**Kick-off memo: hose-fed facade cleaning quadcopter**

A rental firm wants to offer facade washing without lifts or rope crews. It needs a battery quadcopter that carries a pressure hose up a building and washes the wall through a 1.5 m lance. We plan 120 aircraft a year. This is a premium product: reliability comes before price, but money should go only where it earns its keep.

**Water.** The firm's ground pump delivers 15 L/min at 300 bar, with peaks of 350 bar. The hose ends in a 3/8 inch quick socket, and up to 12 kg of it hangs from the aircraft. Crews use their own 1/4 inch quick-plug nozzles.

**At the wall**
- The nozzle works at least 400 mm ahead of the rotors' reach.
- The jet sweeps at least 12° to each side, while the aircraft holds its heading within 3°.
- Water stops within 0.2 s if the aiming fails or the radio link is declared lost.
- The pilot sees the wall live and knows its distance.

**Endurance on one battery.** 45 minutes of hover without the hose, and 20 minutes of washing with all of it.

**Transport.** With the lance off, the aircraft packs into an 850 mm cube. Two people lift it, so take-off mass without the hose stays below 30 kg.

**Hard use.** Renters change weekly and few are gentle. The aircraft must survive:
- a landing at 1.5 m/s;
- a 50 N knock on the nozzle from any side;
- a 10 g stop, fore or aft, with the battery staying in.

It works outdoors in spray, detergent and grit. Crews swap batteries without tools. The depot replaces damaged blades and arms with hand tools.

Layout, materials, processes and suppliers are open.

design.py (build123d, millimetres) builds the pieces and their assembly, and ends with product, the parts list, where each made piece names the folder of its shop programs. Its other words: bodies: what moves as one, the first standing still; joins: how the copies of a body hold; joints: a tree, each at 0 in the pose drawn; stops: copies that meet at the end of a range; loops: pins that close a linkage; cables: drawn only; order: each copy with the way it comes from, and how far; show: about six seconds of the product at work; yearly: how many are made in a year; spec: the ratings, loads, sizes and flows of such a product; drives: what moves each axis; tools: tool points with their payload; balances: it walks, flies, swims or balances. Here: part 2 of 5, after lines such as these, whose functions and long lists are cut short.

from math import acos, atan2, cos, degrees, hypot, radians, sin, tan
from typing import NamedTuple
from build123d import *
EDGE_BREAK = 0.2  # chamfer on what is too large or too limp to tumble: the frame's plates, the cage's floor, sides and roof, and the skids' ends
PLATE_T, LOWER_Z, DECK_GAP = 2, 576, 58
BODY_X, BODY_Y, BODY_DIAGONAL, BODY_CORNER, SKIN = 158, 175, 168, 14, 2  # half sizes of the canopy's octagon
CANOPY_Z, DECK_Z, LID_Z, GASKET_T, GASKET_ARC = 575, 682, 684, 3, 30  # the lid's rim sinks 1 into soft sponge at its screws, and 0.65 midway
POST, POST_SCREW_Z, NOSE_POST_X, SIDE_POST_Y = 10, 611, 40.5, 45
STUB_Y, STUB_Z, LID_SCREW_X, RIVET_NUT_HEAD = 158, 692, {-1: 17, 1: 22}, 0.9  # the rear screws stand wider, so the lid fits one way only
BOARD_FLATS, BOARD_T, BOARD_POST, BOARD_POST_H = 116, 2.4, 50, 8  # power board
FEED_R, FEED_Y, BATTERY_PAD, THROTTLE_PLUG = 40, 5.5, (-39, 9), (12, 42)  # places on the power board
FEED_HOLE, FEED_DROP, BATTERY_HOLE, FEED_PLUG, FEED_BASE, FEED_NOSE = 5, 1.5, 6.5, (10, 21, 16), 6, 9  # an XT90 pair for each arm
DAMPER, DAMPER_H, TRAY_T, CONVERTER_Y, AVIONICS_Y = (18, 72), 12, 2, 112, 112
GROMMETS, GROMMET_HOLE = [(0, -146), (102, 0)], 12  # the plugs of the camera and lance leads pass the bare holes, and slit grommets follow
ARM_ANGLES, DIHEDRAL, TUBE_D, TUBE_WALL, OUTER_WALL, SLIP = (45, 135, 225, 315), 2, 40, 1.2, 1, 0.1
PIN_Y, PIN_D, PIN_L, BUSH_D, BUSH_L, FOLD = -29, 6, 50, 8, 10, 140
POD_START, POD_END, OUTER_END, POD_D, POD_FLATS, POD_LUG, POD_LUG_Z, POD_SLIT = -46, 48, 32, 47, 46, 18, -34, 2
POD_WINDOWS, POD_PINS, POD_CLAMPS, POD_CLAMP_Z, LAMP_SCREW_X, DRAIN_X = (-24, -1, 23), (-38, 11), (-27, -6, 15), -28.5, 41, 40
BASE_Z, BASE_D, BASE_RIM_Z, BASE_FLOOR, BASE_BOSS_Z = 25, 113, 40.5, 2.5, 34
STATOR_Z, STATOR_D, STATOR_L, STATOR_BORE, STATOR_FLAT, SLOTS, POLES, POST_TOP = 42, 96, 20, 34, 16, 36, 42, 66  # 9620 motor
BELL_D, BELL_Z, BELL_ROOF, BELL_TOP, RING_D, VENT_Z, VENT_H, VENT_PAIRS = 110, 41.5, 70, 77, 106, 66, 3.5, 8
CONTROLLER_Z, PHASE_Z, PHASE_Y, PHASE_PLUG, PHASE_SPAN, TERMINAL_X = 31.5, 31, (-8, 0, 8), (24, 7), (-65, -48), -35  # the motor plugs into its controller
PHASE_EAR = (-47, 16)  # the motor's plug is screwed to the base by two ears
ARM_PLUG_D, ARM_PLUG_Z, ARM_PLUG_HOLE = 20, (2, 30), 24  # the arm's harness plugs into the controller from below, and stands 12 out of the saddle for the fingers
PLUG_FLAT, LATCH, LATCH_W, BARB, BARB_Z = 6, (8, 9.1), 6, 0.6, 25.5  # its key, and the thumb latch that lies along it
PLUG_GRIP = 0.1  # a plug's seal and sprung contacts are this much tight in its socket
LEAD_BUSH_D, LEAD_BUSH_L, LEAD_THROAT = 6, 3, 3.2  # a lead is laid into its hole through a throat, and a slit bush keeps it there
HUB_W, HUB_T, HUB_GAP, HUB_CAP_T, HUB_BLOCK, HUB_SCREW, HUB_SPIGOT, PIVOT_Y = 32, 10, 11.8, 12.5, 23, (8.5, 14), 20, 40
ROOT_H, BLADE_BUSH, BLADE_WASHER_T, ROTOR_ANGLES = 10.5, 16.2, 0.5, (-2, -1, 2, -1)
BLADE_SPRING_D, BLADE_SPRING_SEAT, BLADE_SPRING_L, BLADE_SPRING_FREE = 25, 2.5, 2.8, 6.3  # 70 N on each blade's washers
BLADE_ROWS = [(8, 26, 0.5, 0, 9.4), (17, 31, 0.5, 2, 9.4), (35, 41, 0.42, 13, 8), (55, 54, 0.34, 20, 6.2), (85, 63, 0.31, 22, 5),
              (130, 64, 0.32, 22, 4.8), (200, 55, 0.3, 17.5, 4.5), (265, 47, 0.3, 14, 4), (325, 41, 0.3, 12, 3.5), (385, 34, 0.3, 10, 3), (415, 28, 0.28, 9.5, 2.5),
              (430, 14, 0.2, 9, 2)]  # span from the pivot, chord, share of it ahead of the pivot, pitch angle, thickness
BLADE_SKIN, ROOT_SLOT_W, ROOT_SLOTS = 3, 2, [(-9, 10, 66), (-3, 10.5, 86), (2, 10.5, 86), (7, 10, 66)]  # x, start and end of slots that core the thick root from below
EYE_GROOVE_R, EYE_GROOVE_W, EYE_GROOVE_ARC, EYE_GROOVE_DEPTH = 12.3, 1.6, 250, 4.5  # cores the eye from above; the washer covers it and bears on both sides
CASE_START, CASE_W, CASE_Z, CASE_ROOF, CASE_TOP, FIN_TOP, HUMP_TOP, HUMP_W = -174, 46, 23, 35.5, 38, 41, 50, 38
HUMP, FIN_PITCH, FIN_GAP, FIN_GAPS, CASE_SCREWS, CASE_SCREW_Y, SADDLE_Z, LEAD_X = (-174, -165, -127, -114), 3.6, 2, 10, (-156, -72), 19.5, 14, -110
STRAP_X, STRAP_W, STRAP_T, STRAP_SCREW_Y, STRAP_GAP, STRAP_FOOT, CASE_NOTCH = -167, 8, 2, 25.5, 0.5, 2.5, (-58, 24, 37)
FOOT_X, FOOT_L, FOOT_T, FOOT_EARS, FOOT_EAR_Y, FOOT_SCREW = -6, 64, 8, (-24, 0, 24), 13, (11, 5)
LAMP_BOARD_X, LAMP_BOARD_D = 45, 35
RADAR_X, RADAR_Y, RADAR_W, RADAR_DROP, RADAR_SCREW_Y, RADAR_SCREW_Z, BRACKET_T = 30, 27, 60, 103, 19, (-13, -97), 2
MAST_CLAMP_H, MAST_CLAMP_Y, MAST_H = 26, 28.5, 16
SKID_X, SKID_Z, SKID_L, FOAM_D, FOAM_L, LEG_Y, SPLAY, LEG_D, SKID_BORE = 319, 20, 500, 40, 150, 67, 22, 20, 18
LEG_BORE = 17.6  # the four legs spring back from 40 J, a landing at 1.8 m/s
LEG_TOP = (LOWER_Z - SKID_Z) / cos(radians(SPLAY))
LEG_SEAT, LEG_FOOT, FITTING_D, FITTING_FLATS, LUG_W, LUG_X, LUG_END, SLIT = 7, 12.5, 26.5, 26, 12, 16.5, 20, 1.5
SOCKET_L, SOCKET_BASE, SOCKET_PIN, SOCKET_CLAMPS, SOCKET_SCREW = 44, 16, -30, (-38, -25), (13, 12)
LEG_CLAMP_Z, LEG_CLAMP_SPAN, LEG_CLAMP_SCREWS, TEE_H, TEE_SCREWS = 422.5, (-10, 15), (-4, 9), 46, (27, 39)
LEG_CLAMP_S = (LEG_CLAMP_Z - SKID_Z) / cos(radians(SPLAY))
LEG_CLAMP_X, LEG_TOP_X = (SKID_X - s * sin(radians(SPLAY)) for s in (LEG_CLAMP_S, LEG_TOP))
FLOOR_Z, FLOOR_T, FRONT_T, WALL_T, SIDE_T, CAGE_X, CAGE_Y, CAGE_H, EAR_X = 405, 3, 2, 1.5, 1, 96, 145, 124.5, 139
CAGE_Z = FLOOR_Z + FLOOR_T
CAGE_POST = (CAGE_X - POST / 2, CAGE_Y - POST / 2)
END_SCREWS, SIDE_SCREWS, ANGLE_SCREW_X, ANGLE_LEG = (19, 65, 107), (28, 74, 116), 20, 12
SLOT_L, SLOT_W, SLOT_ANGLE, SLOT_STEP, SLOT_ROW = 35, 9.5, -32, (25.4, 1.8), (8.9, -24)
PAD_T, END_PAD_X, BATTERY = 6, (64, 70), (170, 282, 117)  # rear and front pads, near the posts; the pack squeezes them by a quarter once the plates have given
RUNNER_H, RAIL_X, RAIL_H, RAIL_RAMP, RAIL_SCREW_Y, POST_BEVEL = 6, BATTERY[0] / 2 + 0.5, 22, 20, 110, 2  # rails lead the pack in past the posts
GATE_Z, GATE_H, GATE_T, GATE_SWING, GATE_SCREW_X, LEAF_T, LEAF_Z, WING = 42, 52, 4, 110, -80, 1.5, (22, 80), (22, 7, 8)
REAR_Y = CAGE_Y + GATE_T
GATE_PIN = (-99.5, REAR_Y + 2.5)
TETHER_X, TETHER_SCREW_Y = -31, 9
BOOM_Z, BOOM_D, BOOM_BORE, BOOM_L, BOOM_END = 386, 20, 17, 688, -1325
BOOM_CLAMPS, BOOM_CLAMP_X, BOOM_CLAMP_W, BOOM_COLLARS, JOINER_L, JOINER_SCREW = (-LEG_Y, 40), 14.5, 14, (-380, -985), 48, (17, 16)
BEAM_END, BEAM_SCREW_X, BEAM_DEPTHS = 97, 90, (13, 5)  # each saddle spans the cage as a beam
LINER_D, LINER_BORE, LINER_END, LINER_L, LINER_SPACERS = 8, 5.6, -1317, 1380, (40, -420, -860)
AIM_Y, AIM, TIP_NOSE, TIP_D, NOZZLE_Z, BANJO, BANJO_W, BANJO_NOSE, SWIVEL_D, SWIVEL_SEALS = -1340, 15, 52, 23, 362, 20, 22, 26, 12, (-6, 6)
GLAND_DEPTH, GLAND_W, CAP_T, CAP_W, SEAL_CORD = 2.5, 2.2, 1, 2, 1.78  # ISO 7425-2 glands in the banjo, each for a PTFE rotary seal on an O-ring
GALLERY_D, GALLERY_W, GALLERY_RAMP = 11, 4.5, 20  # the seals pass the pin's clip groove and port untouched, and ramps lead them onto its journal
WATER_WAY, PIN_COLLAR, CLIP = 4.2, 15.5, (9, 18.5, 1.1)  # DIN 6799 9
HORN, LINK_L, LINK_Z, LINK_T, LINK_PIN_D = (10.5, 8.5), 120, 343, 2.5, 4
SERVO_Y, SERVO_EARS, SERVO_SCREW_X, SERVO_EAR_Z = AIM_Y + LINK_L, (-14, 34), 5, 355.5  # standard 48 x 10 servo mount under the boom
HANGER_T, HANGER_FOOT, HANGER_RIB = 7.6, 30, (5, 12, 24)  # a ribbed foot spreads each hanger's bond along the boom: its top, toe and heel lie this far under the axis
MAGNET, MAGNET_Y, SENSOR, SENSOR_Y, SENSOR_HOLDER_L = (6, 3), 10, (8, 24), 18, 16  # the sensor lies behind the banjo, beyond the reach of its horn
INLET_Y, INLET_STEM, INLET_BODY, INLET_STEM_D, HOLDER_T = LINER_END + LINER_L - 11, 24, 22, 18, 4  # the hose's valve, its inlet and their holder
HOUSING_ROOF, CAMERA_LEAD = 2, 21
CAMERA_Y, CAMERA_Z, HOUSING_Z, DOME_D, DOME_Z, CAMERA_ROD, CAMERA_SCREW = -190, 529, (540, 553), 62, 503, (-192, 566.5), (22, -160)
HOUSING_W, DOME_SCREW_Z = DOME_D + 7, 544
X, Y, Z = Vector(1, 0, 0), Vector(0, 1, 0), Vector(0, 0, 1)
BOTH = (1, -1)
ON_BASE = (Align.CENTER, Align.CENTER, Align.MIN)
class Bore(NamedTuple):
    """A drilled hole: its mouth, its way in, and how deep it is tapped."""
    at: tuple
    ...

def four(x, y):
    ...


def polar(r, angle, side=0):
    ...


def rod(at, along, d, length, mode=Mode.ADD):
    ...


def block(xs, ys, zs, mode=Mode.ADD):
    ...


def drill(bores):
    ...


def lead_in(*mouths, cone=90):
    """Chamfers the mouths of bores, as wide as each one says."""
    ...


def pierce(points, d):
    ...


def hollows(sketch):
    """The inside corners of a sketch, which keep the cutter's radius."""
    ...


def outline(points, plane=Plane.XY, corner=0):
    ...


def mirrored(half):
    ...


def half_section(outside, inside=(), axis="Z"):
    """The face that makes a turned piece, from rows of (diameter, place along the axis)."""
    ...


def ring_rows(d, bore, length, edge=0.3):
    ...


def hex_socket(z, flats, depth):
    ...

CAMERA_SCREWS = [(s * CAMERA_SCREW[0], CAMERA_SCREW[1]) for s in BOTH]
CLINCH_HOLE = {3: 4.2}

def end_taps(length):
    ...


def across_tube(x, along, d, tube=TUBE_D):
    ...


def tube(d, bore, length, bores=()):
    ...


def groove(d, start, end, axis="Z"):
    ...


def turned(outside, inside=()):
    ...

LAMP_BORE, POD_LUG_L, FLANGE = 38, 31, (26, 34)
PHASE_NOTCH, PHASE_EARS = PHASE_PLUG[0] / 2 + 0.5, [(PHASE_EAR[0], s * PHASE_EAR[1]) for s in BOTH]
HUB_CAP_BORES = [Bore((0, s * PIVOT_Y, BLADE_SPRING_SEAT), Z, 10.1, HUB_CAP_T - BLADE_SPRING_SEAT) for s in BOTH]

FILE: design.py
def make_hub_cap():
    with BuildPart() as cap:
        with BuildSketch():
            SlotCenterToCenter(2 * PIVOT_Y, HUB_W, rotation=90)
            Circle(6, mode=Mode.SUBTRACT)
        extrude(amount=HUB_CAP_T)
        with BuildSketch():
            RectangleRounded(HUB_W - 6, 2 * HUB_BLOCK - 6, 4.2)
        extrude(amount=HUB_CAP_T - 3, mode=Mode.SUBTRACT)
        drill([Bore((0, s * PIVOT_Y, 0), Z, BLADE_SPRING_D, BLADE_SPRING_SEAT) for s in BOTH])
        drill(HUB_CAP_BORES)
    return cap.part


BLADE_BUSH_ROWS = ring_rows(BLADE_BUSH - 0.2, 10.1, HUB_GAP + BLADE_SPRING_SEAT, 0.2)


def make_blade_bush():  # the bolt clamps it between hub and cap, neither of which yields at twice BLADE_BOLT_NM, and the blade turns on it
    return turned(*BLADE_BUSH_ROWS)


def camber(row, hand):
    """Points of a blade section from leading to trailing edge: x, the mean line's z, and half the thickness."""
    _, chord, lead, pitch, thick = row
    arch, blunt = 0.035 * min(pitch, 10) / 10, min(0.4 + 0.04 * pitch, 1)  # toward the eye the section fills out to an oval
    return [(hand * (t - lead) * chord * cos(radians(pitch)), (lead - t) * chord * sin(radians(pitch)) + arch * chord * 4 * t * (1 - t), 0.5 + (thick / 2 - 0.5) * full ** blunt)
            for t, full in ((0, 0), (0.04, 0.45), (0.12, 0.8), (0.3, 1), (0.5, 0.88), (0.75, 0.5), (1, 0))]


def blade_section(row, hand):
    upper, lower = ([Vector(x, z + s * half) for x, z, half in camber(row, hand)] for s in BOTH)
    with BuildSketch(Plane.XZ.offset(-row[0])) as shape:
        with BuildLine():
            add(Edge.make_spline(upper, parameters=list(range(7))))
            Line(upper[-1], lower[-1])
            add(Edge.make_spline(lower[::-1], parameters=list(range(7))))
            Line(lower[0], upper[0])
        make_face()
    return shape.sketch


def blade(hand):
    """A folding blade along +y from its pivot; hand 1 turns anticlockwise, seen from above."""
    foil = loft([blade_section(row, hand) for row in BLADE_ROWS])
    with BuildPart() as slots:
        with BuildSketch(Plane.XY.offset(-ROOT_H)):
            for x, start, end in ROOT_SLOTS:
                with Locations((hand * x, (start + end) / 2)):
                    SlotOverall(end - start, ROOT_SLOT_W + 0.2, rotation=90)
        extrude(amount=2 * ROOT_H, taper=1)
        add(Pos(0, 0, -BLADE_SKIN) * foil, mode=Mode.INTERSECT)
    with BuildPart() as piece:
        add(foil)
        with BuildSketch():
            Circle(HUB_W / 2)
        extrude(amount=ROOT_H / 2, both=True, taper=1)
        add(slots.part, mode=Mode.SUBTRACT)
        with BuildSketch(Plane.XY.offset(ROOT_H / 2)):  # the eye's underside, where pull and lift add up, stays solid
            with BuildLine(mode=Mode.PRIVATE):
                arc = CenterArc((0, 0), EYE_GROOVE_R, 270 - EYE_GROOVE_ARC / 2, EYE_GROOVE_ARC)
            SlotArc(arc, EYE_GROOVE_W)
        extrude(amount=-EYE_GROOVE_DEPTH, taper=2, mode=Mode.SUBTRACT)
        rod((0, 0, -ROOT_H), Z, BLADE_BUSH, 2 * ROOT_H, Mode.SUBTRACT)
    return piece.part


def make_blade_ccw():
    return blade(1)


def make_blade_cw():
    return blade(-1)


# ================================================================ motor controller, lamp and pod fittings
CASE_POINTS = [(x, s * CASE_SCREW_Y) for x in CASE_SCREWS for s in BOTH]
CASE_BORES = [Bore((x, y, CASE_Z), Z, 3, 10.5, 8) for x, y in CASE_POINTS]
CASE_NOTCHES, CASE_NOTCH_D, PHASE_SOCKET_Y = [(CASE_NOTCH[0], s * CASE_NOTCH[1]) for s in BOTH], 10, PHASE_PLUG[0] / 2 + 1
STRAP_SCREWS = [(STRAP_X, s * STRAP_SCREW_Y) for s in BOTH]
FIN_SLOTS = [(k - (FIN_GAPS - 1) / 2) * FIN_PITCH for k in range(FIN_GAPS)]


def case_plan(z):
    with BuildSketch(Plane.XY.offset(z)) as plan:
        with Locations((CASE_START, 0)):
            RectangleRounded(-CASE_START, CASE_W, 2, align=(Align.MIN, Align.CENTER))
        Circle(BASE_D / 2 + 0.5, mode=Mode.SUBTRACT)
    return plan.sketch


def make_controller_case():
    with BuildPart() as case:
        extrude(case_plan(CASE_Z), FIN_TOP - CASE_Z)
        with BuildSketch(Plane.XZ) as hump:
            add(outline([(HUMP[0], CASE_TOP), *zip(HUMP, (FIN_TOP, HUMP_TOP, HUMP_TOP, FIN_TOP)), (HUMP[3] + 5, FIN_TOP), (HUMP[3] + 5, CASE_TOP)]))
            fillet(hollows(hump.sketch_local), 5.1)
        extrude(amount=HUMP_W / 2, both=True)
        for y in FIN_SLOTS:
            block((CASE_START - 1, -40), (y - FIN_GAP / 2, y + FIN_GAP / 2), (CASE_TOP, HUMP_TOP), Mode.SUBTRACT)
        with BuildSketch(Plane.XY.offset(CASE_Z)) as room:
            with Locations(((CASE_START - 57) / 2, 0)):
                Rectangle(-CASE_START - 62, CASE_W - 4)
            with Locations(*[(x, y * 1.25) for x, y in CASE_POINTS]):
                RectangleRounded(8, 17, 3.5, mode=Mode.SUBTRACT)
            fillet([v for v in room.vertices() if abs(v.Y) > CASE_W / 2 - 2.1], 1.5)
        extrude(amount=CASE_ROOF - CASE_Z, mode=Mode.SUBTRACT)
        block((-62, -50), (-PHASE_SOCKET_Y - 0.2, PHASE_SOCKET_Y + 0.2), (CASE_Z, CASE_ROOF), Mode.SUBTRACT)  # the board's phase socket fills this notch
        drill([Bore((x, y, CASE_NOTCH[2]), Z, CASE_NOTCH_D, 5) for x, y in CASE_NOTCHES])
        drill(CASE_BORES)
    return case.part


def make_fin_cover():
    with BuildPart() as cover:
        with BuildSketch():
            RectangleRounded(HUMP[2] - HUMP[1], HUMP_W, 2)
        extrude(amount=1)
    return cover.part


def make_controller_saddle():
    """Closes the case from below. A strap draws it onto the tube, its spigot lines the tube's hole, and its tongue lies under the motor."""
    with BuildPart() as saddle:
        extrude(case_plan(SADDLE_Z), CASE_Z - SADDLE_Z)
        with BuildSketch(Plane.XY.offset(SADDLE_Z)):
            with Locations((STRAP_X, 0)):
                SlotCenterToCenter(2 * STRAP_SCREW_Y, STRAP_W, rotation=90)
        extrude(amount=CASE_Z - SADDLE_Z - 1)
        block((-60, POD_START - 2), (-10, 10), (SADDLE_Z, CASE_Z))
        block((1 - BASE_D / 2, POD_START - 2), (-10, 10), (CASE_Z, BASE_Z))
        rod((CASE_START - 1, 0, 0), X, TUBE_D, 140, Mode.SUBTRACT)
        rod((LEAD_X, 0, SADDLE_Z), Z, ARM_PLUG_HOLE - 0.4, CASE_Z - SADDLE_Z)
        drill([Bore((LEAD_X, 0, CASE_Z), -Z, ARM_PLUG_D + 0.4, CASE_Z - SADDLE_Z)])
        drill([Bore((x, y, CASE_Z), -Z, 3.4, CASE_Z - SADDLE_Z) for x, y in CASE_POINTS])
        drill([Bore((x, y, SADDLE_Z), Z, 2.3, CASE_Z - SADDLE_Z) for x, y in STRAP_SCREWS])
    return saddle.part


STRAP_TOP = SADDLE_Z - STRAP_GAP


def make_controller_strap():
    with BuildPart() as strap:
        with BuildSketch(Plane.YZ.offset(STRAP_X)):
            Circle(TUBE_D / 2 + STRAP_T)
            Rectangle(TUBE_D + 2 * STRAP_T, TUBE_D, align=(Align.CENTER, Align.MIN))
        extrude(amount=STRAP_W / 2, both=True)
        for s in BOTH:
            rod((STRAP_X + s * STRAP_W / 2, 0, 0), -s * X, TUBE_D + 2 * STRAP_T + 1.6, 2)  # a rib along each edge
        with BuildSketch(Plane.XY.offset(STRAP_TOP)):
            with Locations((STRAP_X, 0)):
                SlotCenterToCenter(2 * STRAP_SCREW_Y, STRAP_W, rotation=90)
            pierce(STRAP_SCREWS, 3.2)
        extrude(amount=-STRAP_FOOT)
        split(bisect_by=Plane.XY.offset(STRAP_TOP), keep=Keep.BOTTOM)
        rod((CASE_START - 1, 0, 0), X, TUBE_D, 20, Mode.SUBTRACT)
        block((CASE_START - 1, CASE_START + 19), (-TUBE_D / 2, TUBE_D / 2), (0, SADDLE_Z), Mode.SUBTRACT)
    return strap.part


LENS_START, LENS_D, LENS_FLUTES = 37, 45, 10


def make_lamp_lens():
    spigot, room = LAMP_BORE - 0.2, LAMP_BOARD_D + 0.4
    with BuildPart() as lens:
        revolve(half_section([(spigot - 1, LENS_START), (spigot - 0.25, LENS_START + 0.4), (spigot, POD_END), (LENS_D, POD_END), (LENS_D - 0.3, 55), (38, 59), (20, 59), (18, 58)],
                             [(room + 0.2, LENS_START), (room - 0.3, 54), (room - 4, 56), (0, 56), (0, 58)], "X"), Axis.X)
        with BuildSketch(Plane.YZ.offset(POD_END + 2)):
            with PolarLocations(LENS_D / 2 + 1, LENS_FLUTES):
                Circle(3.5)
        extrude(amount=12, taper=-1, mode=Mode.SUBTRACT)
        with BuildSketch(Plane.YZ.offset(58.2)):  # a ring of facets round the flat middle
            with PolarLocations(14.5, LENS_FLUTES, 180 / LENS_FLUTES):
                SlotOverall(5, 2.5)
        extrude(amount=0.9, taper=-55, mode=Mode.SUBTRACT)
        with BuildSketch(Plane.YZ.offset(LAMP_BOARD_X + 1.6)):  # ribs that seat the board
            with PolarLocations(room / 2 - 0.5, LENS_FLUTES // 2):
                Rectangle(2.6, 1.5)
        extrude(amount=9.6, taper=-1)
        notch = [(LENS_START - 1, -4.2), (DRAIN_X + 4, -4), (DRAIN_X + 4, 4), (LENS_START - 1, 4.2)]  # clears the drain
        extrude(outline(notch, Plane.XY.offset(-10)), -15, mode=Mode.SUBTRACT)
    return lens.part


def make_lamp_board():
    with BuildPart() as board:
        Cylinder(LAMP_BOARD_D / 2, 1.6, align=ON_BASE)
    return board.part


FOOT_POINTS = [(x, s * FOOT_EAR_Y) for x in FOOT_EARS for s in BOTH]


def make_accessory_bracket():
    with BuildPart() as foot:
        with BuildSketch() as plan:
            RectangleRounded(FOOT_L, 24, 4)
            with Locations(*FOOT_POINTS):
                Circle(5.5)
            fillet(hollows(plan.sketch_local), 3)
            pierce(FOOT_POINTS, 3.4)
        extrude(amount=-FOOT_T)
        for s in BOTH:
            drill([Bore((s * FOOT_SCREW[0], FOOT_SCREW[1], -FOOT_T), Z, d, depth) for d, depth in ((3.4, FOOT_T), (6.5, 3.5))])
    return foot.part


RADAR_FEET = [polar(FOOT_X + x, 45, FOOT_EAR_Y) for x in FOOT_EARS[1:]]
RADAR_SCREWS = [(RADAR_Y + s * RADAR_SCREW_Y, z) for z in RADAR_SCREW_Z for s in BOTH]


def radar_flange():
    left, right = RADAR_Y - RADAR_W / 2, RADAR_Y + RADAR_W / 2
    with BuildSketch() as flange:
        add(outline([(RADAR_X - 2 * BRACKET_T, left), (RADAR_X - 2 * BRACKET_T, right), (12, right), (-20, 12), (-20, left)]))
        fillet([v for v in flange.vertices() if v.X < 15], 5)
        pierce(RADAR_FEET, 3.4)
    return flange.sketch


def radar_face():
    with BuildSketch() as face:
        with Locations((RADAR_Y, -2 * BRACKET_T)):
            Rectangle(RADAR_W, RADAR_DROP - 2 * BRACKET_T, align=(Align.CENTER, Align.MAX))
        fillet(face.vertices().group_by(Axis.Y)[0], 5)
        with Locations(*[(RADAR_Y + s * 7, -14) for s in BOTH]):
            RectangleRounded(9, 12, 2, mode=Mode.SUBTRACT)
        with Locations((RADAR_Y, -RADAR_DROP)):
            RectangleRounded(24, 18, 3, mode=Mode.SUBTRACT)
        pierce(RADAR_SCREWS, CLINCH_HOLE[3])
    return face.sketch


def make_radar_bracket():
    """x points forward; the flange's top lies on z = 0."""
    with BuildPart() as bracket:
        extrude(radar_flange(), -BRACKET_T)
        extrude(Plane.YZ.offset(RADAR_X) * radar_face(), -BRACKET_T)
        with BuildSketch(Plane.XZ.offset(-RADAR_Y)):
            with Locations((RADAR_X - 2 * BRACKET_T, -2 * BRACKET_T)):
                Circle(2 * BRACKET_T)
                Circle(BRACKET_T, mode=Mode.SUBTRACT)
                Rectangle(10, 10, align=Align.MIN, mode=Mode.INTERSECT)
        extrude(amount=RADAR_W / 2, both=True)
    return bracket.part


CLAMP_GAP = 0.5
MAST_CLAMP_BORES = [Bore((0, MAST_CLAMP_Y, 6), -Z, 3.4, 6), Bore((0, -MAST_CLAMP_Y, 6), -Z, 3, 6, 6), Bore((0, 0, MAST_CLAMP_H), -Z, 5, 7, 7)]


def make_mast_clamp():
    """One half of the clamp; the other is the same, turned over."""
    with BuildPart() as clamp:
        extrude(outline(mirrored([(33, CLAMP_GAP), (33, 6), (24, 6), (24, MAST_CLAMP_H - 2), (22, MAST_CLAMP_H)]), Plane.YZ), 9, both=True)
        rod((-10, 0, 0), X, TUBE_D, 20, Mode.SUBTRACT)
        drill(MAST_CLAMP_BORES)
    return clamp.part


MAST_OUTSIDE, MAST_STUD = [(35, 0), (35, 2), (33, 3), (16, 3), (8, MAST_H)], 30


def make_mast():
    return turned(MAST_OUTSIDE, [(5, 0), (5, MAST_H)])

# ================================================================ landing gear; z runs up the leg, x outward
def lug_bores(heights):
    """Clamp screws across a slit: clear in the near lug, tapped in the far one."""
    return [b for z in heights for b in (Bore((LUG_X, -LUG_W / 2, z), Y, 3.4, LUG_W / 2), Bore((LUG_X, LUG_W / 2, z), -Y, 3, LUG_W / 2, LUG_W / 2))]


def pin_bores(z):
    return [Bore((0, s * FITTING_FLATS / 2, z), -s * Y, 3, 4, 4) for s in BOTH]


def fitting_section(z, fin=0):
    with BuildSketch(Plane.XY.offset(z)) as shape:
        Circle(FITTING_D / 2)
        Rectangle(FITTING_D, FITTING_FLATS, mode=Mode.INTERSECT)
        with Locations((-fin, 0)):
            Rectangle(LUG_END + fin, LUG_W, align=(Align.MIN, Align.CENTER))
        fillet(hollows(shape.sketch_local), 3.1)
    return shape.sketch


LEVEL = Rot(0, SPLAY, 0)  # the aircraft's own axes, seen from a leg
LEVEL_DOWN = -Plane(LEVEL).z_dir
LEG_SOCKET_BORES = [*lug_bores(SOCKET_CLAMPS), *pin_bores(SOCKET_PIN)]
LEG_SOCKET_TAPS = [Bore(tuple((LEVEL * Pos(x, y, 0)).position), LEVEL_DOWN, 4, 9.5, 7.2) for x, y in four(*SOCKET_SCREW)]
SOCKET_MOUTH = Bore((0, 0, -SOCKET_L), Z, LEG_D + SLIP, 0.5)


def make_leg_socket():
    with BuildPart() as socket:
        extrude(fitting_section(-SOCKET_L), SOCKET_L - SOCKET_BASE)
        with BuildSketch(Plane.XY.offset(-SOCKET_BASE)):
            RectangleRounded(2 * LUG_END, 33, 3)
        extrude(amount=SOCKET_BASE + 12)
        split(bisect_by=Plane(LEVEL), keep=Keep.BOTTOM)
        rod((0, 0, -SOCKET_L), Z, LEG_D + SLIP, SOCKET_L - LEG_SEAT, Mode.SUBTRACT)
        block((8, 30), (-SLIT / 2, SLIT / 2), (-SOCKET_L, 10), Mode.SUBTRACT)
        drill(LEG_SOCKET_BORES + LEG_SOCKET_TAPS)
        lead_in(SOCKET_MOUTH)
    return socket.part


FOOT_DROP = CAGE_Z - LEG_CLAMP_Z
CLAMP_MOUTH = Bore((0, 0, LEG_CLAMP_SPAN[0]), Z, LEG_D + SLIP, 0.5)
LEG_CLAMP_BORES = [*lug_bores(LEG_CLAMP_SCREWS), *pin_bores(0), Bore(tuple((LEVEL * Pos(EAR_X - LEG_CLAMP_X, 0, FOOT_DROP)).position), -LEVEL_DOWN, 5, 12, 9)]


def make_leg_clamp():
    """Grips the leg, and carries an ear of the cage's floor under its foot."""
    low, high = LEG_CLAMP_SPAN
    with BuildPart() as clamp:
        extrude(fitting_section(low, fin=30), high - low)
        with Locations(LEVEL):
            block((-60, 10), (-20, 20), (-40, FOOT_DROP), Mode.SUBTRACT)
            block((-60, EAR_X - LEG_CLAMP_X - 7), (-20, 20), (-40, 40), Mode.SUBTRACT)
        rod((0, 0, low), Z, LEG_D + SLIP, high - low, Mode.SUBTRACT)
        block((8, 30), (-SLIT / 2, SLIT / 2), (low, high), Mode.SUBTRACT)
        drill(LEG_CLAMP_BORES)
        lead_in(CLAMP_MOUTH)
    return clamp.part


def make_skid_tee():
    with BuildPart() as tee:
        rod((0, -24, 0), Y, FITTING_FLATS + 1, 48)
        rod((0, 0, 0), Z, FITTING_FLATS, TEE_H)
        extrude(outline([(8, TEE_H), (LUG_END, TEE_H), (LUG_END, 21), (8, 6)], Plane.XZ), LUG_W / 2, both=True)
        rod((0, -24, 0), Y, LEG_D + 0.3, 48, Mode.SUBTRACT)
        rod((0, 0, LEG_FOOT), Z, LEG_D + 0.2, TEE_H, Mode.SUBTRACT)
        lead_in(Bore((0, 0, TEE_H), -Z, LEG_D + 0.2, 0.8), *[Bore((0, s * 24, 0), -s * Y, LEG_D + 0.3, 0.8) for s in BOTH])
        block((8, 30), (-SLIT / 2, SLIT / 2), (16, TEE_H), Mode.SUBTRACT)
        drill([Bore((LUG_X, -LUG_W / 2, z), Y, 3.4, LUG_W) for z in TEE_SCREWS])
    return tee.part


LEG_L = LEG_TOP - LEG_SEAT - LEG_FOOT
LEG_BORES = [across_tube(s - LEG_FOOT, Y, 3.2, LEG_D) for s in (LEG_CLAMP_S, LEG_TOP + SOCKET_PIN)]


def make_leg():
    return tube(LEG_D, LEG_BORE, LEG_L, LEG_BORES)


SKID_ROWS = ring_rows(LEG_D, SKID_BORE, SKID_L, EDGE_BREAK)


def make_skid():
    with BuildPart() as skid:
        revolve(half_section(*SKID_ROWS, "X"), Axis.X)
    return skid.part


def make_skid_sleeve():
    return tube(FOAM_D, LEG_D, FOAM_L)


# ================================================================ battery cage
def slot_field(width, height, centre):
    """Slanted slots, cut off by a window."""
    spots = [(-4 + i * SLOT_STEP[0] + j * SLOT_ROW[0], 1 + i * SLOT_STEP[1] + j * SLOT_ROW[1]) for i in range(-10, 11) for j in range(-8, 9)]
    with BuildSketch() as field:
        with Locations(*[p for p in spots if abs(p[0]) < width / 2 + 9 and abs(p[1]) < height / 2 + 5]):
            SlotOverall(SLOT_L, SLOT_W, rotation=SLOT_ANGLE)
        Rectangle(width, height, mode=Mode.INTERSECT)
    return [Pos(centre) * f for f in field.faces() if f.area > 35]


CAGE_POST_BORES = [*end_taps(CAGE_H)[:1], Bore((0, 0, CAGE_H), -Z, 3, 6.4, 4.8), *[Bore((0, -POST / 2, z), Y, 3, POST, POST) for z in (*END_SCREWS, GATE_Z)],
                   *[Bore((-POST / 2, 0, z), X, 3, POST, POST) for z in SIDE_SCREWS]]

POST_SECTION = [(y, x) for x, y in mirrored([(POST / 2 - POST_BEVEL, -POST / 2), (POST / 2, POST_BEVEL - POST / 2), (POST / 2, POST / 2)])]


def make_cage_post():  # bevelled toward the pack
    with BuildPart() as post:
        extrude(outline(POST_SECTION), CAGE_H)
        drill(CAGE_POST_BORES)
    return post.part


ANGLE_HOLE = 8
FRONT_Y = -CAGE_Y - FRONT_T
BOOM_SCREWS, BEAM_SCREWS = ([(s * x, y) for y in BOOM_CLAMPS for s in BOTH] for x in (BOOM_CLAMP_X, BEAM_SCREW_X))
TETHER_SCREWS = [(TETHER_X, s * TETHER_SCREW_Y) for s in BOTH]
FLOOR_BORES = [Bore((s * ANGLE_SCREW_X, FRONT_Y - ANGLE_HOLE, FLOOR_T), -Z, 3, FLOOR_T, FLOOR_T) for s in BOTH]
RAIL_SCREWS = four(CAGE_POST[0], RAIL_SCREW_Y)
FLOOR_WINDOWS = [((-53, 53), (-139, -76)), ((-53, 53), (49, 139)), ((-90, -51), (-38, 31)), ((-11, 90), (-38, 31)),
                 *[((i * 61, i * 84), (j * 95, j * 139)) for i, j in four(1, 1)]]


def make_cage_floor():
    edge, rear = CAGE_X + 15, CAGE_Y + 2
    with BuildPart() as floor:
        with BuildSketch() as plan:
            ears = [(x, y + v) for y in (-LEG_Y, LEG_Y) for x, v in ((edge, -30), (edge + 12, -10), (EAR_X + 8, -10), (EAR_X + 8, 10), (edge + 12, 10), (edge, 30))]
            add(outline(mirrored([(34, FRONT_Y - 13), (40, FRONT_Y - 3), (edge, FRONT_Y - 3), *ears, (edge, rear)]), corner=4))
            pierce(four(EAR_X, LEG_Y), 5.5)
            pierce(four(*CAGE_POST), 3.4)
            pierce(TETHER_SCREWS + RAIL_SCREWS, 3.4)
            pierce(BOOM_SCREWS + BEAM_SCREWS, 4.5)
            pierce(GROMMETS[1:], LEAD_BUSH_D)
            with Locations(GROMMETS[1]):
                Rectangle(15, LEAD_THROAT, align=(Align.MIN, Align.CENTER), mode=Mode.SUBTRACT)
            for xs, ys in FLOOR_WINDOWS:
                with Locations((sum(xs) / 2, sum(ys) / 2)):
                    RectangleRounded(abs(xs[1] - xs[0]), abs(ys[1] - ys[0]), 9, mode=Mode.SUBTRACT)
        extrude(amount=FLOOR_T)
        drill(FLOOR_BORES)
    return floor.part


def make_cage_front():
    with BuildPart() as front:
        with BuildSketch():
            Rectangle(2 * (CAGE_X + WALL_T), CAGE_H, align=(Align.CENTER, Align.MIN))
            add(slot_field(164, 99, (0, 64)), mode=Mode.SUBTRACT)
            pierce([(s * CAGE_POST[0], z) for z in END_SCREWS for s in BOTH], 3.4)
            pierce([(s * ANGLE_SCREW_X, ANGLE_HOLE) for s in BOTH], CLINCH_HOLE[3])
        extrude(amount=FRONT_T)
    return front.part


def make_cage_side():
    with BuildPart() as side:
        with BuildSketch():
            Rectangle(2 * CAGE_Y, CAGE_H, align=(Align.CENTER, Align.MIN))
            add(slot_field(256, 99, (0, 64)), mode=Mode.SUBTRACT)
            pierce([(s * CAGE_POST[1], z) for z in SIDE_SCREWS for s in BOTH], 3.4)
        extrude(amount=SIDE_T)
    return side.part


def make_cage_roof():
    with BuildPart() as top:
        with BuildSketch():
            RectangleRounded(2 * (CAGE_X + SIDE_T), 2 * (CAGE_Y + FRONT_T), 1)
            add(slot_field(164, 256, (0, 0)), mode=Mode.SUBTRACT)
            pierce(four(*CAGE_POST), 3.4)
        extrude(amount=SIDE_T)
    return top.part


def make_battery_rail():  # the right one; the left is the same, turned round
    runner, wall, end = BATTERY[0] / 2 - 6, RAIL_X + 2, CAGE_Y - POST - 0.5
    with BuildPart() as rail:
        extrude(outline([(runner - 1, 0), (RAIL_X, 0), (wall, 4), (wall, RAIL_H), (RAIL_X, RAIL_H), (RAIL_X, 5), (RAIL_X - 2, 2), (runner - 1, 2)], Plane.XZ), end, both=True)
        extrude(outline(mirrored([(CAGE_Y - 1, 0), (CAGE_Y - 1, 1), (CAGE_Y - 1 - RAIL_RAMP, RUNNER_H)]), Plane.YZ.offset(runner - 6)), 6)
        for s in BOTH:
            extrude(outline([(RAIL_X, s * (end - RAIL_RAMP)), (wall - 1, s * end), (RAIL_X, s * end)], Plane.XY.offset(5)), RAIL_H, mode=Mode.SUBTRACT)
            block((wall - 1, CAGE_X), (s * RAIL_SCREW_Y - 4, s * RAIL_SCREW_Y + 4), (0, RAIL_H))
        drill([Bore((x, y, 0), Z, 2.3, RAIL_H) for x, y in RAIL_SCREWS[:2]])
    return rail.part


GATE_SCREWS = [(GATE_SCREW_X, z) for z in (28, 58)]


def make_cage_gate():
    with BuildPart() as gate:
        with BuildSketch():
            with Locations((-CAGE_X, GATE_Z)):
                RectangleRounded(CAGE_X + CAGE_POST[0] + 11, GATE_H, 4, align=(Align.MIN, Align.CENTER))
            pierce(GATE_SCREWS, CLINCH_HOLE[3])
            with Locations((CAGE_POST[0], GATE_Z)):
                RectangleRounded(WING[1] + 2.5, WING[0] + 2, 1.5, mode=Mode.SUBTRACT)
        extrude(amount=GATE_T)
    return gate.part


ANGLE_L = 52

ANGLE_BORES = [b for s in BOTH for b in (Bore((s * ANGLE_SCREW_X, ANGLE_HOLE, WALL_T), -Z, 3.4, WALL_T), Bore((s * ANGLE_SCREW_X, WALL_T, ANGLE_HOLE), -Y, 3.4, WALL_T))]


def make_cage_angle():
    with BuildPart() as angle:
        extrude(outline([(0, 0), (ANGLE_LEG, 0), (ANGLE_LEG, WALL_T), (WALL_T, WALL_T), (WALL_T, ANGLE_LEG), (0, ANGLE_LEG)], Plane.YZ), ANGLE_L / 2, both=True)
        drill(ANGLE_BORES)
    return angle.part


def make_battery_pad():
    with BuildPart() as pad:
        with BuildSketch():
            RectangleRounded(24, 50, 3)
        extrude(amount=PAD_T)
    return pad.part


TETHER_T = 8
TETHER_BORES = [Bore((s * TETHER_SCREW_Y, 0, TETHER_T / 2), -Y, 3, 11, 8.5) for s in BOTH]


def make_tether_eye():
    """Takes the hose's weight to the cage, near the centre of mass."""
    with BuildPart() as eye:
        with BuildSketch():
            add(outline(mirrored([(16, 0), (16, -14), (12, -40)])))
            with Locations((0, -40)):
                Circle(12)
                Circle(6.5, mode=Mode.SUBTRACT)
        extrude(amount=TETHER_T)
        drill(TETHER_BORES)
    return eye.part


# ================================================================ lance
def make_boom_tube():
    return tube(BOOM_D, BOOM_BORE, BOOM_L)


def make_pressure_liner():
    return tube(LINER_D, LINER_BORE, LINER_L)


LINER_SPACER_ROWS = ring_rows(BOOM_BORE - 0.4, LINER_D + 0.3, 10, 0.5)


def make_liner_spacer():
    return turned(*LINER_SPACER_ROWS)


BOOM_CLAMP_H = FLOOR_Z - BOOM_Z
BOOM_CAP_BORES = [Bore((s * BOOM_CLAMP_X, 0, BOOM_CLAMP_H), -Z, 4.5, BOOM_CLAMP_H) for s in BOTH]
BOOM_SADDLE_BORES = [*[b._replace(d=4, thread=BOOM_CLAMP_H) for b in BOOM_CAP_BORES], *[Bore((s * BEAM_SCREW_X, 0, BOOM_CLAMP_H), -Z, 4, 6.5, 6.5) for s in BOTH]]


def boom_clamp(flank, bores):
    with BuildPart() as clamp:
        with BuildSketch(Plane.XZ) as shape:
            add(outline(mirrored([(19, CLAMP_GAP), *flank])))
            if len(flank) > 1:
                fillet(hollows(shape.sketch_local), 4.1)
        extrude(amount=BOOM_CLAMP_W / 2, both=True)
        rod((0, -BOOM_CLAMP_W, 0), Y, BOOM_D, 2 * BOOM_CLAMP_W, Mode.SUBTRACT)
        drill(bores)
    return clamp.part


def make_boom_saddle():
    """Carries lance, hose and battery out to the ears of the cage's floor."""
    return boom_clamp([(19, BOOM_CLAMP_H - BEAM_DEPTHS[0]), (BEAM_END, BOOM_CLAMP_H - BEAM_DEPTHS[1]), (BEAM_END, BOOM_CLAMP_H)], BOOM_SADDLE_BORES)


def make_boom_cap():
    return boom_clamp([(19, BOOM_CLAMP_H)], BOOM_CAP_BORES)


HOLDER_STEM = INLET_Y + INLET_STEM - BOOM_CLAMPS[1]
HOLDER_BORES = [*[Bore((s * BOOM_CLAMP_X, 0, 0), -Z, 4.5, HOLDER_T) for s in BOTH], Bore((0, HOLDER_STEM, BOOM_CLAMP_H), -Z, INLET_STEM_D + 0.2, BOOM_CLAMP_H + HOLDER_T)]


def make_inlet_holder():  # lies under the rear cap; its cheeks keep the hose's side pull off the liner
    half = INLET_BODY / 2 + 3.5
    with BuildPart() as holder:
        with BuildSketch() as plan:
            Rectangle(2 * BOOM_CLAMP_X + 9, BOOM_CLAMP_W)
            Rectangle(2 * half, HOLDER_STEM + half, align=(Align.CENTER, Align.MIN))
            fillet(hollows(plan.sketch_local), 4.1)
        extrude(amount=-HOLDER_T)
        for s in BOTH:
            block((s * (INLET_BODY + SLIP) / 2, s * half), (HOLDER_STEM - 7.5, HOLDER_STEM + 7.5), (0, BOOM_CLAMP_H))
        drill(HOLDER_BORES)
    return holder.part


JOINER_T = 5
JOINER_BORES = [Bore((s * JOINER_SCREW[0], y, JOINER_T), -Z, d, JOINER_T, tap) for y, d, tap in ((JOINER_SCREW[1], 3.4, 0), (-JOINER_SCREW[1], 3, JOINER_T)) for s in BOTH]


def make_boom_joiner():
    """One half of the sleeve; the other is the same, turned over."""
    with BuildPart() as joiner:
        with BuildSketch(Plane.XZ) as shape:
            Circle(BOOM_D / 2 + 2)
            Rectangle(2 * JOINER_SCREW[0] + 6, 2 * JOINER_T)
            fillet(hollows(shape.sketch_local), 5.1)
            Circle(BOOM_D / 2, mode=Mode.SUBTRACT)
        extrude(amount=JOINER_L / 2, both=True)
        split(bisect_by=Plane.XY.offset(CLAMP_GAP), keep=Keep.TOP)
        drill(JOINER_BORES)
    return joiner.part


SERVO_LEAD_Z = -14


def make_boom_collar():
    """Carries the servo's lead under the boom; the cores snap into its eye one by one."""
    with BuildPart() as collar:
        with BuildSketch(Plane.XZ) as shape:
            Circle(BOOM_D / 2 + 2)
            with Locations((0, SERVO_LEAD_Z)):
                Circle(4.5)
            fillet(hollows(shape.sketch_local), 2)
            pierce([(0, 0)], BOOM_D + 0.3)
            pierce([(0, SERVO_LEAD_Z)], 5)
            with Locations((0, SERVO_LEAD_Z)):
                Rectangle(1, 6, align=(Align.CENTER, Align.MAX), mode=Mode.SUBTRACT)
        extrude(amount=9, both=True)
        for s in BOTH:
            block((s * 0.6, s * 3), (-1, 9), (BOOM_D / 2 + 1, BOOM_D / 2 + 4))
    return collar.part


TIP_SHOULDER, TIP_FLAT = BOOM_END - AIM_Y, -9
TIP_OUTSIDE = [(TIP_D - 1, -TIP_NOSE), (TIP_D, -TIP_NOSE + 0.5), (TIP_D, -34), (BOOM_D, -32.5), (BOOM_D, TIP_SHOULDER), (BOOM_BORE - SLIP, TIP_SHOULDER),
               (BOOM_BORE - SLIP, TIP_SHOULDER + 19.5), (BOOM_BORE - 1.1, TIP_SHOULDER + 20)]
TIP_RECESS = Bore((-TIP_NOSE, 0, 0), X, 17.5, 40)
TIP_BORES = [Bore((TIP_SHOULDER + 20, 0, 0), -X, LINER_D + SLIP, TIP_SHOULDER + 20 + AIM_Y - LINER_END), Bore((TIP_SHOULDER + 20, 0, 0), -X, 5.5, TIP_SHOULDER + 20)]
TIP_PORT = [Bore((0, 0, -BOOM_D / 2), Z, PIN_COLLAR + 0.5, BOOM_D / 2 + TIP_FLAT + 1), Bore((0, 0, -BOOM_D / 2), Z, 8.1, 13.5)]


def make_lance_tip():
    """x points back along the boom from the swivel pin. The water turns down here."""
    with BuildPart() as tip:
        revolve(half_section(TIP_OUTSIDE, axis="X"), Axis.X)
        drill([TIP_RECESS, *TIP_BORES, *TIP_PORT])
    return tip.part


PIN_SEAT = BOOM_Z - NOZZLE_Z + TIP_FLAT + 1
JOURNAL_D, JOURNAL_END = SWIVEL_D - 0.04, BANJO / 2 + 0.1
RAMP_L = (JOURNAL_D - GALLERY_D) / 2 / tan(radians(GALLERY_RAMP))
SWIVEL_ROWS = [(GALLERY_D - 1, -14.5), (GALLERY_D, -14), (GALLERY_D, -JOURNAL_END), (JOURNAL_D, -JOURNAL_END + RAMP_L), (JOURNAL_D, JOURNAL_END), (PIN_COLLAR, JOURNAL_END),
               (PIN_COLLAR, PIN_SEAT), (8, PIN_SEAT), (8, PIN_SEAT + 5)]
GALLERY_ROWS = [(JOURNAL_D, -GALLERY_W / 2 - RAMP_L), (GALLERY_D, -GALLERY_W / 2), (GALLERY_D, GALLERY_W / 2), (JOURNAL_D, GALLERY_W / 2 + RAMP_L)]
CLIP_GROOVE = (CLIP[0], -JOURNAL_END - CLIP[2] - 0.05, -JOURNAL_END)
SWIVEL_BORES = [Bore((0, 0, PIN_SEAT + 5), -Z, WATER_WAY, PIN_SEAT + 7.5), Bore((0, -SWIVEL_D / 2, 0), Y, WATER_WAY - 0.1, SWIVEL_D / 2)]


def make_swivel_pin():
    with BuildPart() as pin:
        revolve(half_section([*SWIVEL_ROWS[:4], *GALLERY_ROWS, *SWIVEL_ROWS[4:]]), Axis.Z)
        groove(*CLIP_GROOVE)
        drill(SWIVEL_BORES)
    return pin.part


HORN_Z = LINK_Z + LINK_T + 0.5
BANJO_SEAT = Bore((0, 0, -BANJO / 2), Z, SWIVEL_D, BANJO)
BANJO_MOUTH, MOUTH_CONE = Bore((0, 0, BANJO / 2), -Z, SWIVEL_D, 0.8), 60
GLAND_D, CAP_D = SWIVEL_D + 2 * GLAND_DEPTH, SWIVEL_D + 2 * CAP_T
BANJO_BORES = [Bore((0, -BANJO_NOSE, 0), Y, 14, 16, 12), Bore((0, -BANJO_NOSE, 0), Y, 6.5, BANJO_NOSE), Bore((*HORN, HORN_Z - NOZZLE_Z), Z, 3, 10, 7.5),
               Bore((0, MAGNET_Y + MAGNET[1], 0), -Y, MAGNET[0] + SLIP, MAGNET[1])]


def make_banjo():
    with BuildPart() as banjo:
        with BuildSketch() as plan:
            Circle(BANJO_W / 2)
            Rectangle(BANJO_W, BANJO_NOSE, align=(Align.CENTER, Align.MAX))
            with Locations((HORN[0] / 2, HORN[1] / 2)):
                SlotCenterToCenter(hypot(*HORN), 7, rotation=degrees(atan2(HORN[1], HORN[0])))
            fillet(hollows(plan.sketch_local), 3.1)
        extrude(amount=BANJO / 2, both=True)
        rod((*HORN, 0), -Z, 7, NOZZLE_Z - HORN_Z)
        for z in SWIVEL_SEALS:
            rod((0, 0, z - GLAND_W / 2), Z, GLAND_D, GLAND_W, Mode.SUBTRACT)
        drill([BANJO_SEAT, *BANJO_BORES])
        lead_in(BANJO_MOUTH, cone=MOUTH_CONE)
    return banjo.part


LINK_BORES = [Bore((0, y, LINK_T), -Z, LINK_PIN_D, LINK_T) for y in (0, LINK_L)]


def make_aim_link():  # reamed to its bushes
    with BuildPart() as link:
        with BuildSketch():
            with Locations((0, LINK_L / 2)):
                SlotCenterToCenter(LINK_L, 5, rotation=90)
            with Locations((0, 0), (0, LINK_L)):
                Circle(4.5)
        extrude(amount=LINK_T)
        drill(LINK_BORES)
    return link.part


LINK_BUSH_ROWS = ([(LINK_PIN_D - 0.04, 0), (LINK_PIN_D - 0.04, LINK_T + 0.7)], [(3.1, 0), (3.1, LINK_T + 0.7)])


def make_link_bush():
    return turned(*LINK_BUSH_ROWS)


def make_servo_hanger():
    """y points away from the servo, along the foot."""
    back, end = HANGER_T / 2, HANGER_FOOT - HANGER_T / 2
    top, toe, heel = HANGER_RIB
    with BuildPart() as hanger:
        extrude(outline(mirrored([(10, SERVO_EAR_Z - BOOM_Z), (10, -10), (11.5, -6), (11.5, -1)]), Plane.XZ), back, both=True)
        extrude(outline([(back, -top), (end, -top), (end, -toe), (back, -heel)], Plane.YZ), 10, both=True)
        rod((0, -back, 0), Y, BOOM_D + 0.2, HANGER_FOOT, Mode.SUBTRACT)
        block((-1, 1), (-back, back), (SERVO_EAR_Z - BOOM_Z, SERVO_LEAD_Z), Mode.SUBTRACT)  # the lead rises into its eye as the servo goes on
        block((-2.5, 2.5), (back, end), (-heel, SERVO_LEAD_Z), Mode.SUBTRACT)  # and runs on between the ribs
        drill([Bore((0, -back, SERVO_LEAD_Z), Y, 5, HANGER_FOOT), *[Bore((s * SERVO_SCREW_X, 0, SERVO_EAR_Z - BOOM_Z), Z, 2.3, 10) for s in BOTH]])
    return hanger.part


def make_sensor_holder():
    """Bonded under the boom; the aim sensor slides in from behind."""
    low = NOZZLE_Z - BOOM_Z
    with BuildPart() as holder:
        extrude(outline(mirrored([(7, low - 7), (7, -13), (11.5, -9), (11.5, -2)]), Plane.XZ), SENSOR_HOLDER_L / 2, both=True)
        rod((0, -SENSOR_HOLDER_L / 2, 0), Y, BOOM_D + 0.2, SENSOR_HOLDER_L, Mode.SUBTRACT)
        rod((0, -SENSOR_HOLDER_L / 2, low), Y, SENSOR[0] + SLIP, SENSOR_HOLDER_L, Mode.SUBTRACT)
    return holder.part


# ================================================================ camera
DOME_SCREWS = [Bore((s * HOUSING_W / 2, CAMERA_Y, DOME_SCREW_Z), -s * X, 1.8, 4) for s in BOTH]
FACE_SCREWS = [Bore((s * 31, -BODY_Y - 9, CAMERA_ROD[1] - 7), Y, 1.8, 4) for s in BOTH]


def make_camera_bracket():
    y, z = CAMERA_ROD
    with BuildPart() as bracket:
        with BuildSketch(Plane.XZ.offset(BODY_Y + 5)):
            with Locations((0, z - 2)):
                RectangleRounded(73, 17, 4)
        extrude(amount=4)
        block((-30, 30), (-BODY_Y - 6, CAMERA_SCREW[1] + 6), (CANOPY_Z - 5, CANOPY_Z - 1))
        block((-30, 30), (CAMERA_SCREW[1] - 8, CAMERA_SCREW[1] + 6), (CANOPY_Z - 5, LOWER_Z))
        for s in BOTH:
            extrude(outline([(-BODY_Y - 5, z - 6), (y - 6, z - 6), (y - 6, z + 6), (y + 2, z + 15), (-BODY_Y - 5, z + 15)], Plane.YZ.offset(s * 24), 2), 3, both=True)
        drill([Bore((-30, y, z), X, 4.3, 60), *[Bore((*p, LOWER_Z), -Z, 3.4, 7) for p in CAMERA_SCREWS], *FACE_SCREWS])
    return bracket.part


GIMBAL_X, GIMBAL_SCREW_Y = (13, 17, 22), 5


def make_camera_housing():
    low, high = HOUSING_Z
    y, z = CAMERA_ROD
    with BuildPart() as housing:
        with BuildSketch(Plane.XY.offset(low)):
            with Locations((0, CAMERA_Y)):
                RectangleRounded(HOUSING_W, HOUSING_W, 18)
        extrude(amount=high - low)
        fillet(housing.faces().sort_by(Axis.Z)[-1].edges(), 2)
        block((-16, 16), (CAMERA_Y - HOUSING_W / 2 - 1.5, CAMERA_Y), (low, high - 4))
        rod((0, CAMERA_Y, low), Z, DOME_D + 0.4, high - low - HOUSING_ROOF, Mode.SUBTRACT)
        for s in BOTH:
            extrude(outline([(-BODY_Y - 9, high - 1), (y - 8, high - 1), (y - 5, z + 5), (-BODY_Y - 9, z + 5)], Plane.YZ.offset(s * 17.9)), 2.9, both=True)
        with BuildSketch(Plane.YZ.offset(GIMBAL_X[2])):  # arm for the tilt motor
            with Locations((CAMERA_Y, CAMERA_Z)):
                Circle(9)
                Rectangle(18, high - CAMERA_Z - 1, align=(Align.CENTER, Align.MIN))
                pierce([(s * GIMBAL_SCREW_Y, 0) for s in BOTH], 2.4)
        extrude(amount=3)
        drill([Bore((-30, y, z), X, 4.3, 60), Bore((0, CAMERA_Y + CAMERA_LEAD, high), -Z, GROMMET_HOLE, 3), *DOME_SCREWS])
    return housing.part


def make_camera_dome():
    top = HOUSING_Z[1] - HOUSING_ROOF - DOME_Z
    with BuildPart() as dome:
        Cylinder(DOME_D / 2, top, align=ON_BASE)
        fillet(dome.faces().sort_by(Axis.Z)[0].edges(), 14)
        offset(amount=-2, openings=dome.faces().sort_by(Axis.Z)[-1])
        rod((-DOME_D, 0, DOME_SCREW_Z - DOME_Z), X, 2.6, 2 * DOME_D, Mode.SUBTRACT)
    return dome.part


# ================================================================ bought parts
HEADS = {"ISO4762": {2: (3.8, 2, 1.5), 3: (5.5, 3, 2.5), 4: (7, 4, 3), 5: (8.5, 5, 4), 10: (16, 10, 8)}, "ISO7380": {3: (5.7, 1.65, 2), 4: (7.6, 2.2, 2.5), 5: (9.5, 2.75, 3)},
         "TAPPING": {2.2: (4.2, 1.83, 1.5), 2.9: (5.5, 2.4, 2)}, "ISO10642": {5: (11.2, 3.1, 3)}, "ISO4026": {3: (3, 0, 1.5), 4: (4, 0, 2)}}


def make_screw(name):
    kind, size = name.split()
    d, length = map(float, size.lstrip("M").split("x"))
    head, high, key = HEADS[kind][d]
    shank = [(0.77 * d, -length), (d, 0.12 * d - length)]
    rows = {"ISO4762": [*shank, (d, 0), (head, 0), (head, 0.9 * high), (0.9 * head, high)],
            "ISO7380": [*shank, (d, 0), (head, 0), (head, 0.15 * high), (0.9 * head, 0.45 * high), (0.5 * head, high)],
            "TAPPING": [(0.2 * d, -length), (d, 0.8 * d - length), (d, 0), (head, 0), (head, 0.55 * high), (0.65 * head, high)],
            "ISO10642": [*shank, (d, -high), (head, 0)], "ISO4026": [*shank, (d, 0)]}[kind]
    with BuildPart() as screw:
        revolve(half_section(rows), Axis.Z)
        hex_socket(rows[-1][1], key, 0.38 * d)
    return screw.part


def make_hinge_pin():
    """Shoulder screw, ISO 7379 6 x 50, with an M5 end; the shoulder passes right through both ears."""
    with BuildPart() as pin:
        revolve(half_section([(4, -PIN_L - 9.5), (5, -PIN_L - 9), (5, -PIN_L), (PIN_D - 0.03, -PIN_L), (PIN_D - 0.03, 0), (10, 0), (10, 4), (9, 4.5)]), Axis.Z)
        hex_socket(4.5, 3, 2.5)
    return pin.part


def make_nut(d, flats, high, insert=0):
    with BuildPart() as nut:
        with BuildSketch():
            RegularPolygon(flats / 2, 6, major_radius=False)
        extrude(amount=high)
        if insert:
            rod((0, 0, high), Z, 0.9 * flats, insert)
        rod((0, 0, 0), Z, d, high + insert, Mode.SUBTRACT)
    return nut.part


def make_ring(d, bore, high, z=0):
    return turned([(d, z), (d, z + high)], [(bore, z), (bore, z + high)])


def make_clinch_nut(d, body, high):
    return turned([(CLINCH_HOLE[d], -0.9), (CLINCH_HOLE[d], 0), (body, 0), (body, high)], [(d, -0.9), (d, high)])


def make_o_ring(bore, cord):
    with BuildPart() as ring:
        Torus((bore + cord) / 2, cord / 2)
    return ring.part


def make_e_clip():
    with BuildPart() as clip:
        with BuildSketch():
            Circle(CLIP[1] / 2)
            Circle(CLIP[0] / 2, mode=Mode.SUBTRACT)
            Rectangle(CLIP[1], 0.85 * CLIP[0], align=(Align.MIN, Align.CENTER), mode=Mode.SUBTRACT)
        extrude(amount=CLIP[2])
    return clip.part


def make_rivet_nut():
    return turned([(5, -8), (5, -SKIN - 1.5), (6.4, -SKIN - 1), (6.4, -SKIN - 0.2), (5, -SKIN - 0.2), (5, 0), (7.5, 0), (7.5, RIVET_NUT_HEAD)], [(3, -8), (3, RIVET_NUT_HEAD)])


def slit_ring(outside, bore):
    """A rubber ring that is cut through at one side, to go round a lead."""
    with BuildPart() as ring:
        revolve(half_section(outside, [(bore, outside[0][1]), (bore, outside[-1][1])]), Axis.Z)
        block((-10, 0), (-0.1, 0.1), (-5, 5), Mode.SUBTRACT)
    return ring.part


def make_grommet():
    lip = GROMMET_HOLE + 2.5
    return slit_ring([(lip, -1.5), (lip, 0), (GROMMET_HOLE, 0), (GROMMET_HOLE, PLATE_T), (lip, PLATE_T), (lip, PLATE_T + 1.5)], 5)


def make_lead_bush():
    return slit_ring([(LEAD_BUSH_D + 0.3, 0), (LEAD_BUSH_D + 0.3, LEAD_BUSH_L)], 4)


def make_damper():
    with BuildPart() as damper:
        revolve(half_section([(10, 0), (10, 3), (8, 6), (10, 9), (10, DAMPER_H)]), Axis.Z)
        drill([Bore((0, 0, 0), Z, 3, 5), Bore((0, 0, DAMPER_H), -Z, 3, 5)])
    return damper.part


def make_gate_hinge(fixed):
    """One leaf of a stop hinge round the rear left post: the fixed one has the pin and the end knuckles."""
    (x, y), (low, high), side = GATE_PIN, LEAF_Z, -CAGE_X - SIDE_T
    with BuildPart() as leaf:
        if fixed:
            block((side - LEAF_T, side), (CAGE_POST[1] - 6, y), LEAF_Z)
            rod((x, y, low), Z, 5, high - low)
            block((x - 3, side), (REAR_Y - 0.2, y + 3), (low + 14, high - 14), Mode.SUBTRACT)
            rod((x, y, low), Z, 2.5, high - low)
            drill([Bore((side, CAGE_POST[1], z), -X, 3.4, LEAF_T) for z in SIDE_SCREWS[:2]])
        else:
            block((side + 0.2, GATE_SCREW_X + 6), (REAR_Y, REAR_Y + LEAF_T), LEAF_Z)
            block((x, side + 1), (REAR_Y, REAR_Y + LEAF_T), (low + 14.1, high - 14.1))
            rod((x, y, low + 14.1), Z, 5, high - low - 28.2)
            drill([Bore((x, y, low), Z, 2.6, high - low), *[Bore((u, REAR_Y, z), Y, 3.4, LEAF_T) for u, z in GATE_SCREWS]])
    return leaf.part


def make_gate_lock():
    return turned([(3, -8), (3, 0), (8, 0), (8, GATE_T), (4, GATE_T), (4, GATE_T + 5)])


def make_gate_wing():
    with BuildPart() as wing:
        with BuildSketch(Plane.XY.offset(GATE_T)):
            SlotOverall(*WING[:2])
        extrude(amount=WING[2])
        rod((0, 0, GATE_T), Z, 4.06, 5.2, Mode.SUBTRACT)
    return wing.part


def keyed(width, length, plane=Plane.XY):
    """A plug's section: two bevelled corners let it in one way round only."""
    bevel = width / 4
    return outline(mirrored([(width / 2, -length / 2), (width / 2, length / 2 - bevel), (width / 2 - bevel, length / 2)]), plane)


def make_feed_connector():
    """The live half, on the power board: its contacts lie inside the nose."""
    wide, long, _ = FEED_PLUG
    with BuildPart() as socket:
        extrude(keyed(wide, long), FEED_BASE)
        extrude(keyed(wide - 2, long - 2), FEED_BASE + FEED_NOSE)
        for s in BOTH:
            rod((0, s * FEED_Y, 0), -Z, FEED_HOLE - SLIP, BOARD_T + FEED_DROP)
    return socket.part


def make_feed_plug():
    wide, long, high = FEED_PLUG
    with BuildPart() as plug:
        extrude(keyed(wide, long), high)
        extrude(keyed(wide - 2 - PLUG_GRIP, long - 2 - PLUG_GRIP), FEED_NOSE, mode=Mode.SUBTRACT)
    return plug.part


def phase_nose(less=0):
    with BuildPart() as nose:
        extrude(keyed(PHASE_PLUG[1] - less, PHASE_PLUG[0] - less, Plane((PHASE_SPAN[0], 0, PHASE_Z), -Z, X)), PHASE_SPAN[1] - PHASE_SPAN[0])
    return nose.part


PHASE_EAR_BORES = [Bore((x, y, BASE_Z + BASE_FLOOR), Z, 3, PHASE_PLUG[1], PHASE_PLUG[1]) for x, y in PHASE_EARS]


def make_phase_plug():
    nose = phase_nose()
    with BuildPart() as plug:
        with BuildSketch(Plane.XY.offset(BASE_Z + BASE_FLOOR)):
            with Locations((PHASE_SPAN[1], 0)):
                Rectangle(2.5, 2 * PHASE_EAR[1], align=(Align.MAX, Align.CENTER))
            with Locations(*PHASE_EARS):
                Circle(3.7)
        extrude(amount=PHASE_PLUG[1])
        add(nose)
        drill(PHASE_EAR_BORES)
    return plug.part


def arm_plug_body(less=0):
    low, high = ARM_PLUG_Z
    with BuildPart() as body:
        rod((LEAD_X, 0, low), Z, ARM_PLUG_D - less, high - low)
        block((LEAD_X + PLUG_FLAT, LEAD_X + ARM_PLUG_D), (-10, 10), (low + 3, high), Mode.SUBTRACT)
    return body.part


def make_arm_plug():
    """A thumb on the latch, below the saddle, draws its barb out of the socket's wall."""
    (inner, outer), (low, high), body = LATCH, ARM_PLUG_Z, arm_plug_body()
    latch = [(inner, low), (outer, low), (outer, BARB_Z), (outer + BARB, BARB_Z), (outer - 0.4, high - 1), (inner, high - 1)]
    with BuildPart() as plug:
        add(body)
        extrude(outline([(LEAD_X + x, z) for x, z in latch], Plane.XZ), LATCH_W / 2, both=True)
    return plug.part


def make_stator():
    with BuildPart() as stator:
        with BuildSketch(Plane.XY.offset(STATOR_Z)):
            Circle(36)
            with PolarLocations(41, SLOTS):
                Rectangle(13, 3)
            with PolarLocations(STATOR_D / 2 - 0.8, SLOTS):
                Rectangle(1.4, 6.4)
            with PolarLocations(27.5, 8):
                SlotOverall(16, 7, rotation=90, mode=Mode.SUBTRACT)
            Circle(STATOR_BORE / 2, mode=Mode.SUBTRACT)
            with Locations((0, STATOR_FLAT + 2.04)):
                Rectangle(16, 4)
        extrude(amount=STATOR_L)
        with BuildSketch(Plane.XY.offset(STATOR_Z - 3.5)):  # windings
            with PolarLocations(41.3, SLOTS):
                Rectangle(9, 5.8)
        extrude(amount=STATOR_L + 7)
        block((TERMINAL_X, TERMINAL_X + 7), (-11, 11), (PHASE_Z - 2.5, STATOR_Z))  # phase terminals
    return stator.part


def make_magnet_ring():
    with BuildPart() as ring:
        with BuildSketch(Plane.XY.offset(STATOR_Z)):
            Circle(RING_D / 2 - 0.03)
            Circle(RING_D / 2 - 2, mode=Mode.SUBTRACT)
            with PolarLocations(STATOR_D / 2 + 1.9, POLES):
                Rectangle(2.8, 6)
        extrude(amount=STATOR_L + 1)
    return ring.part
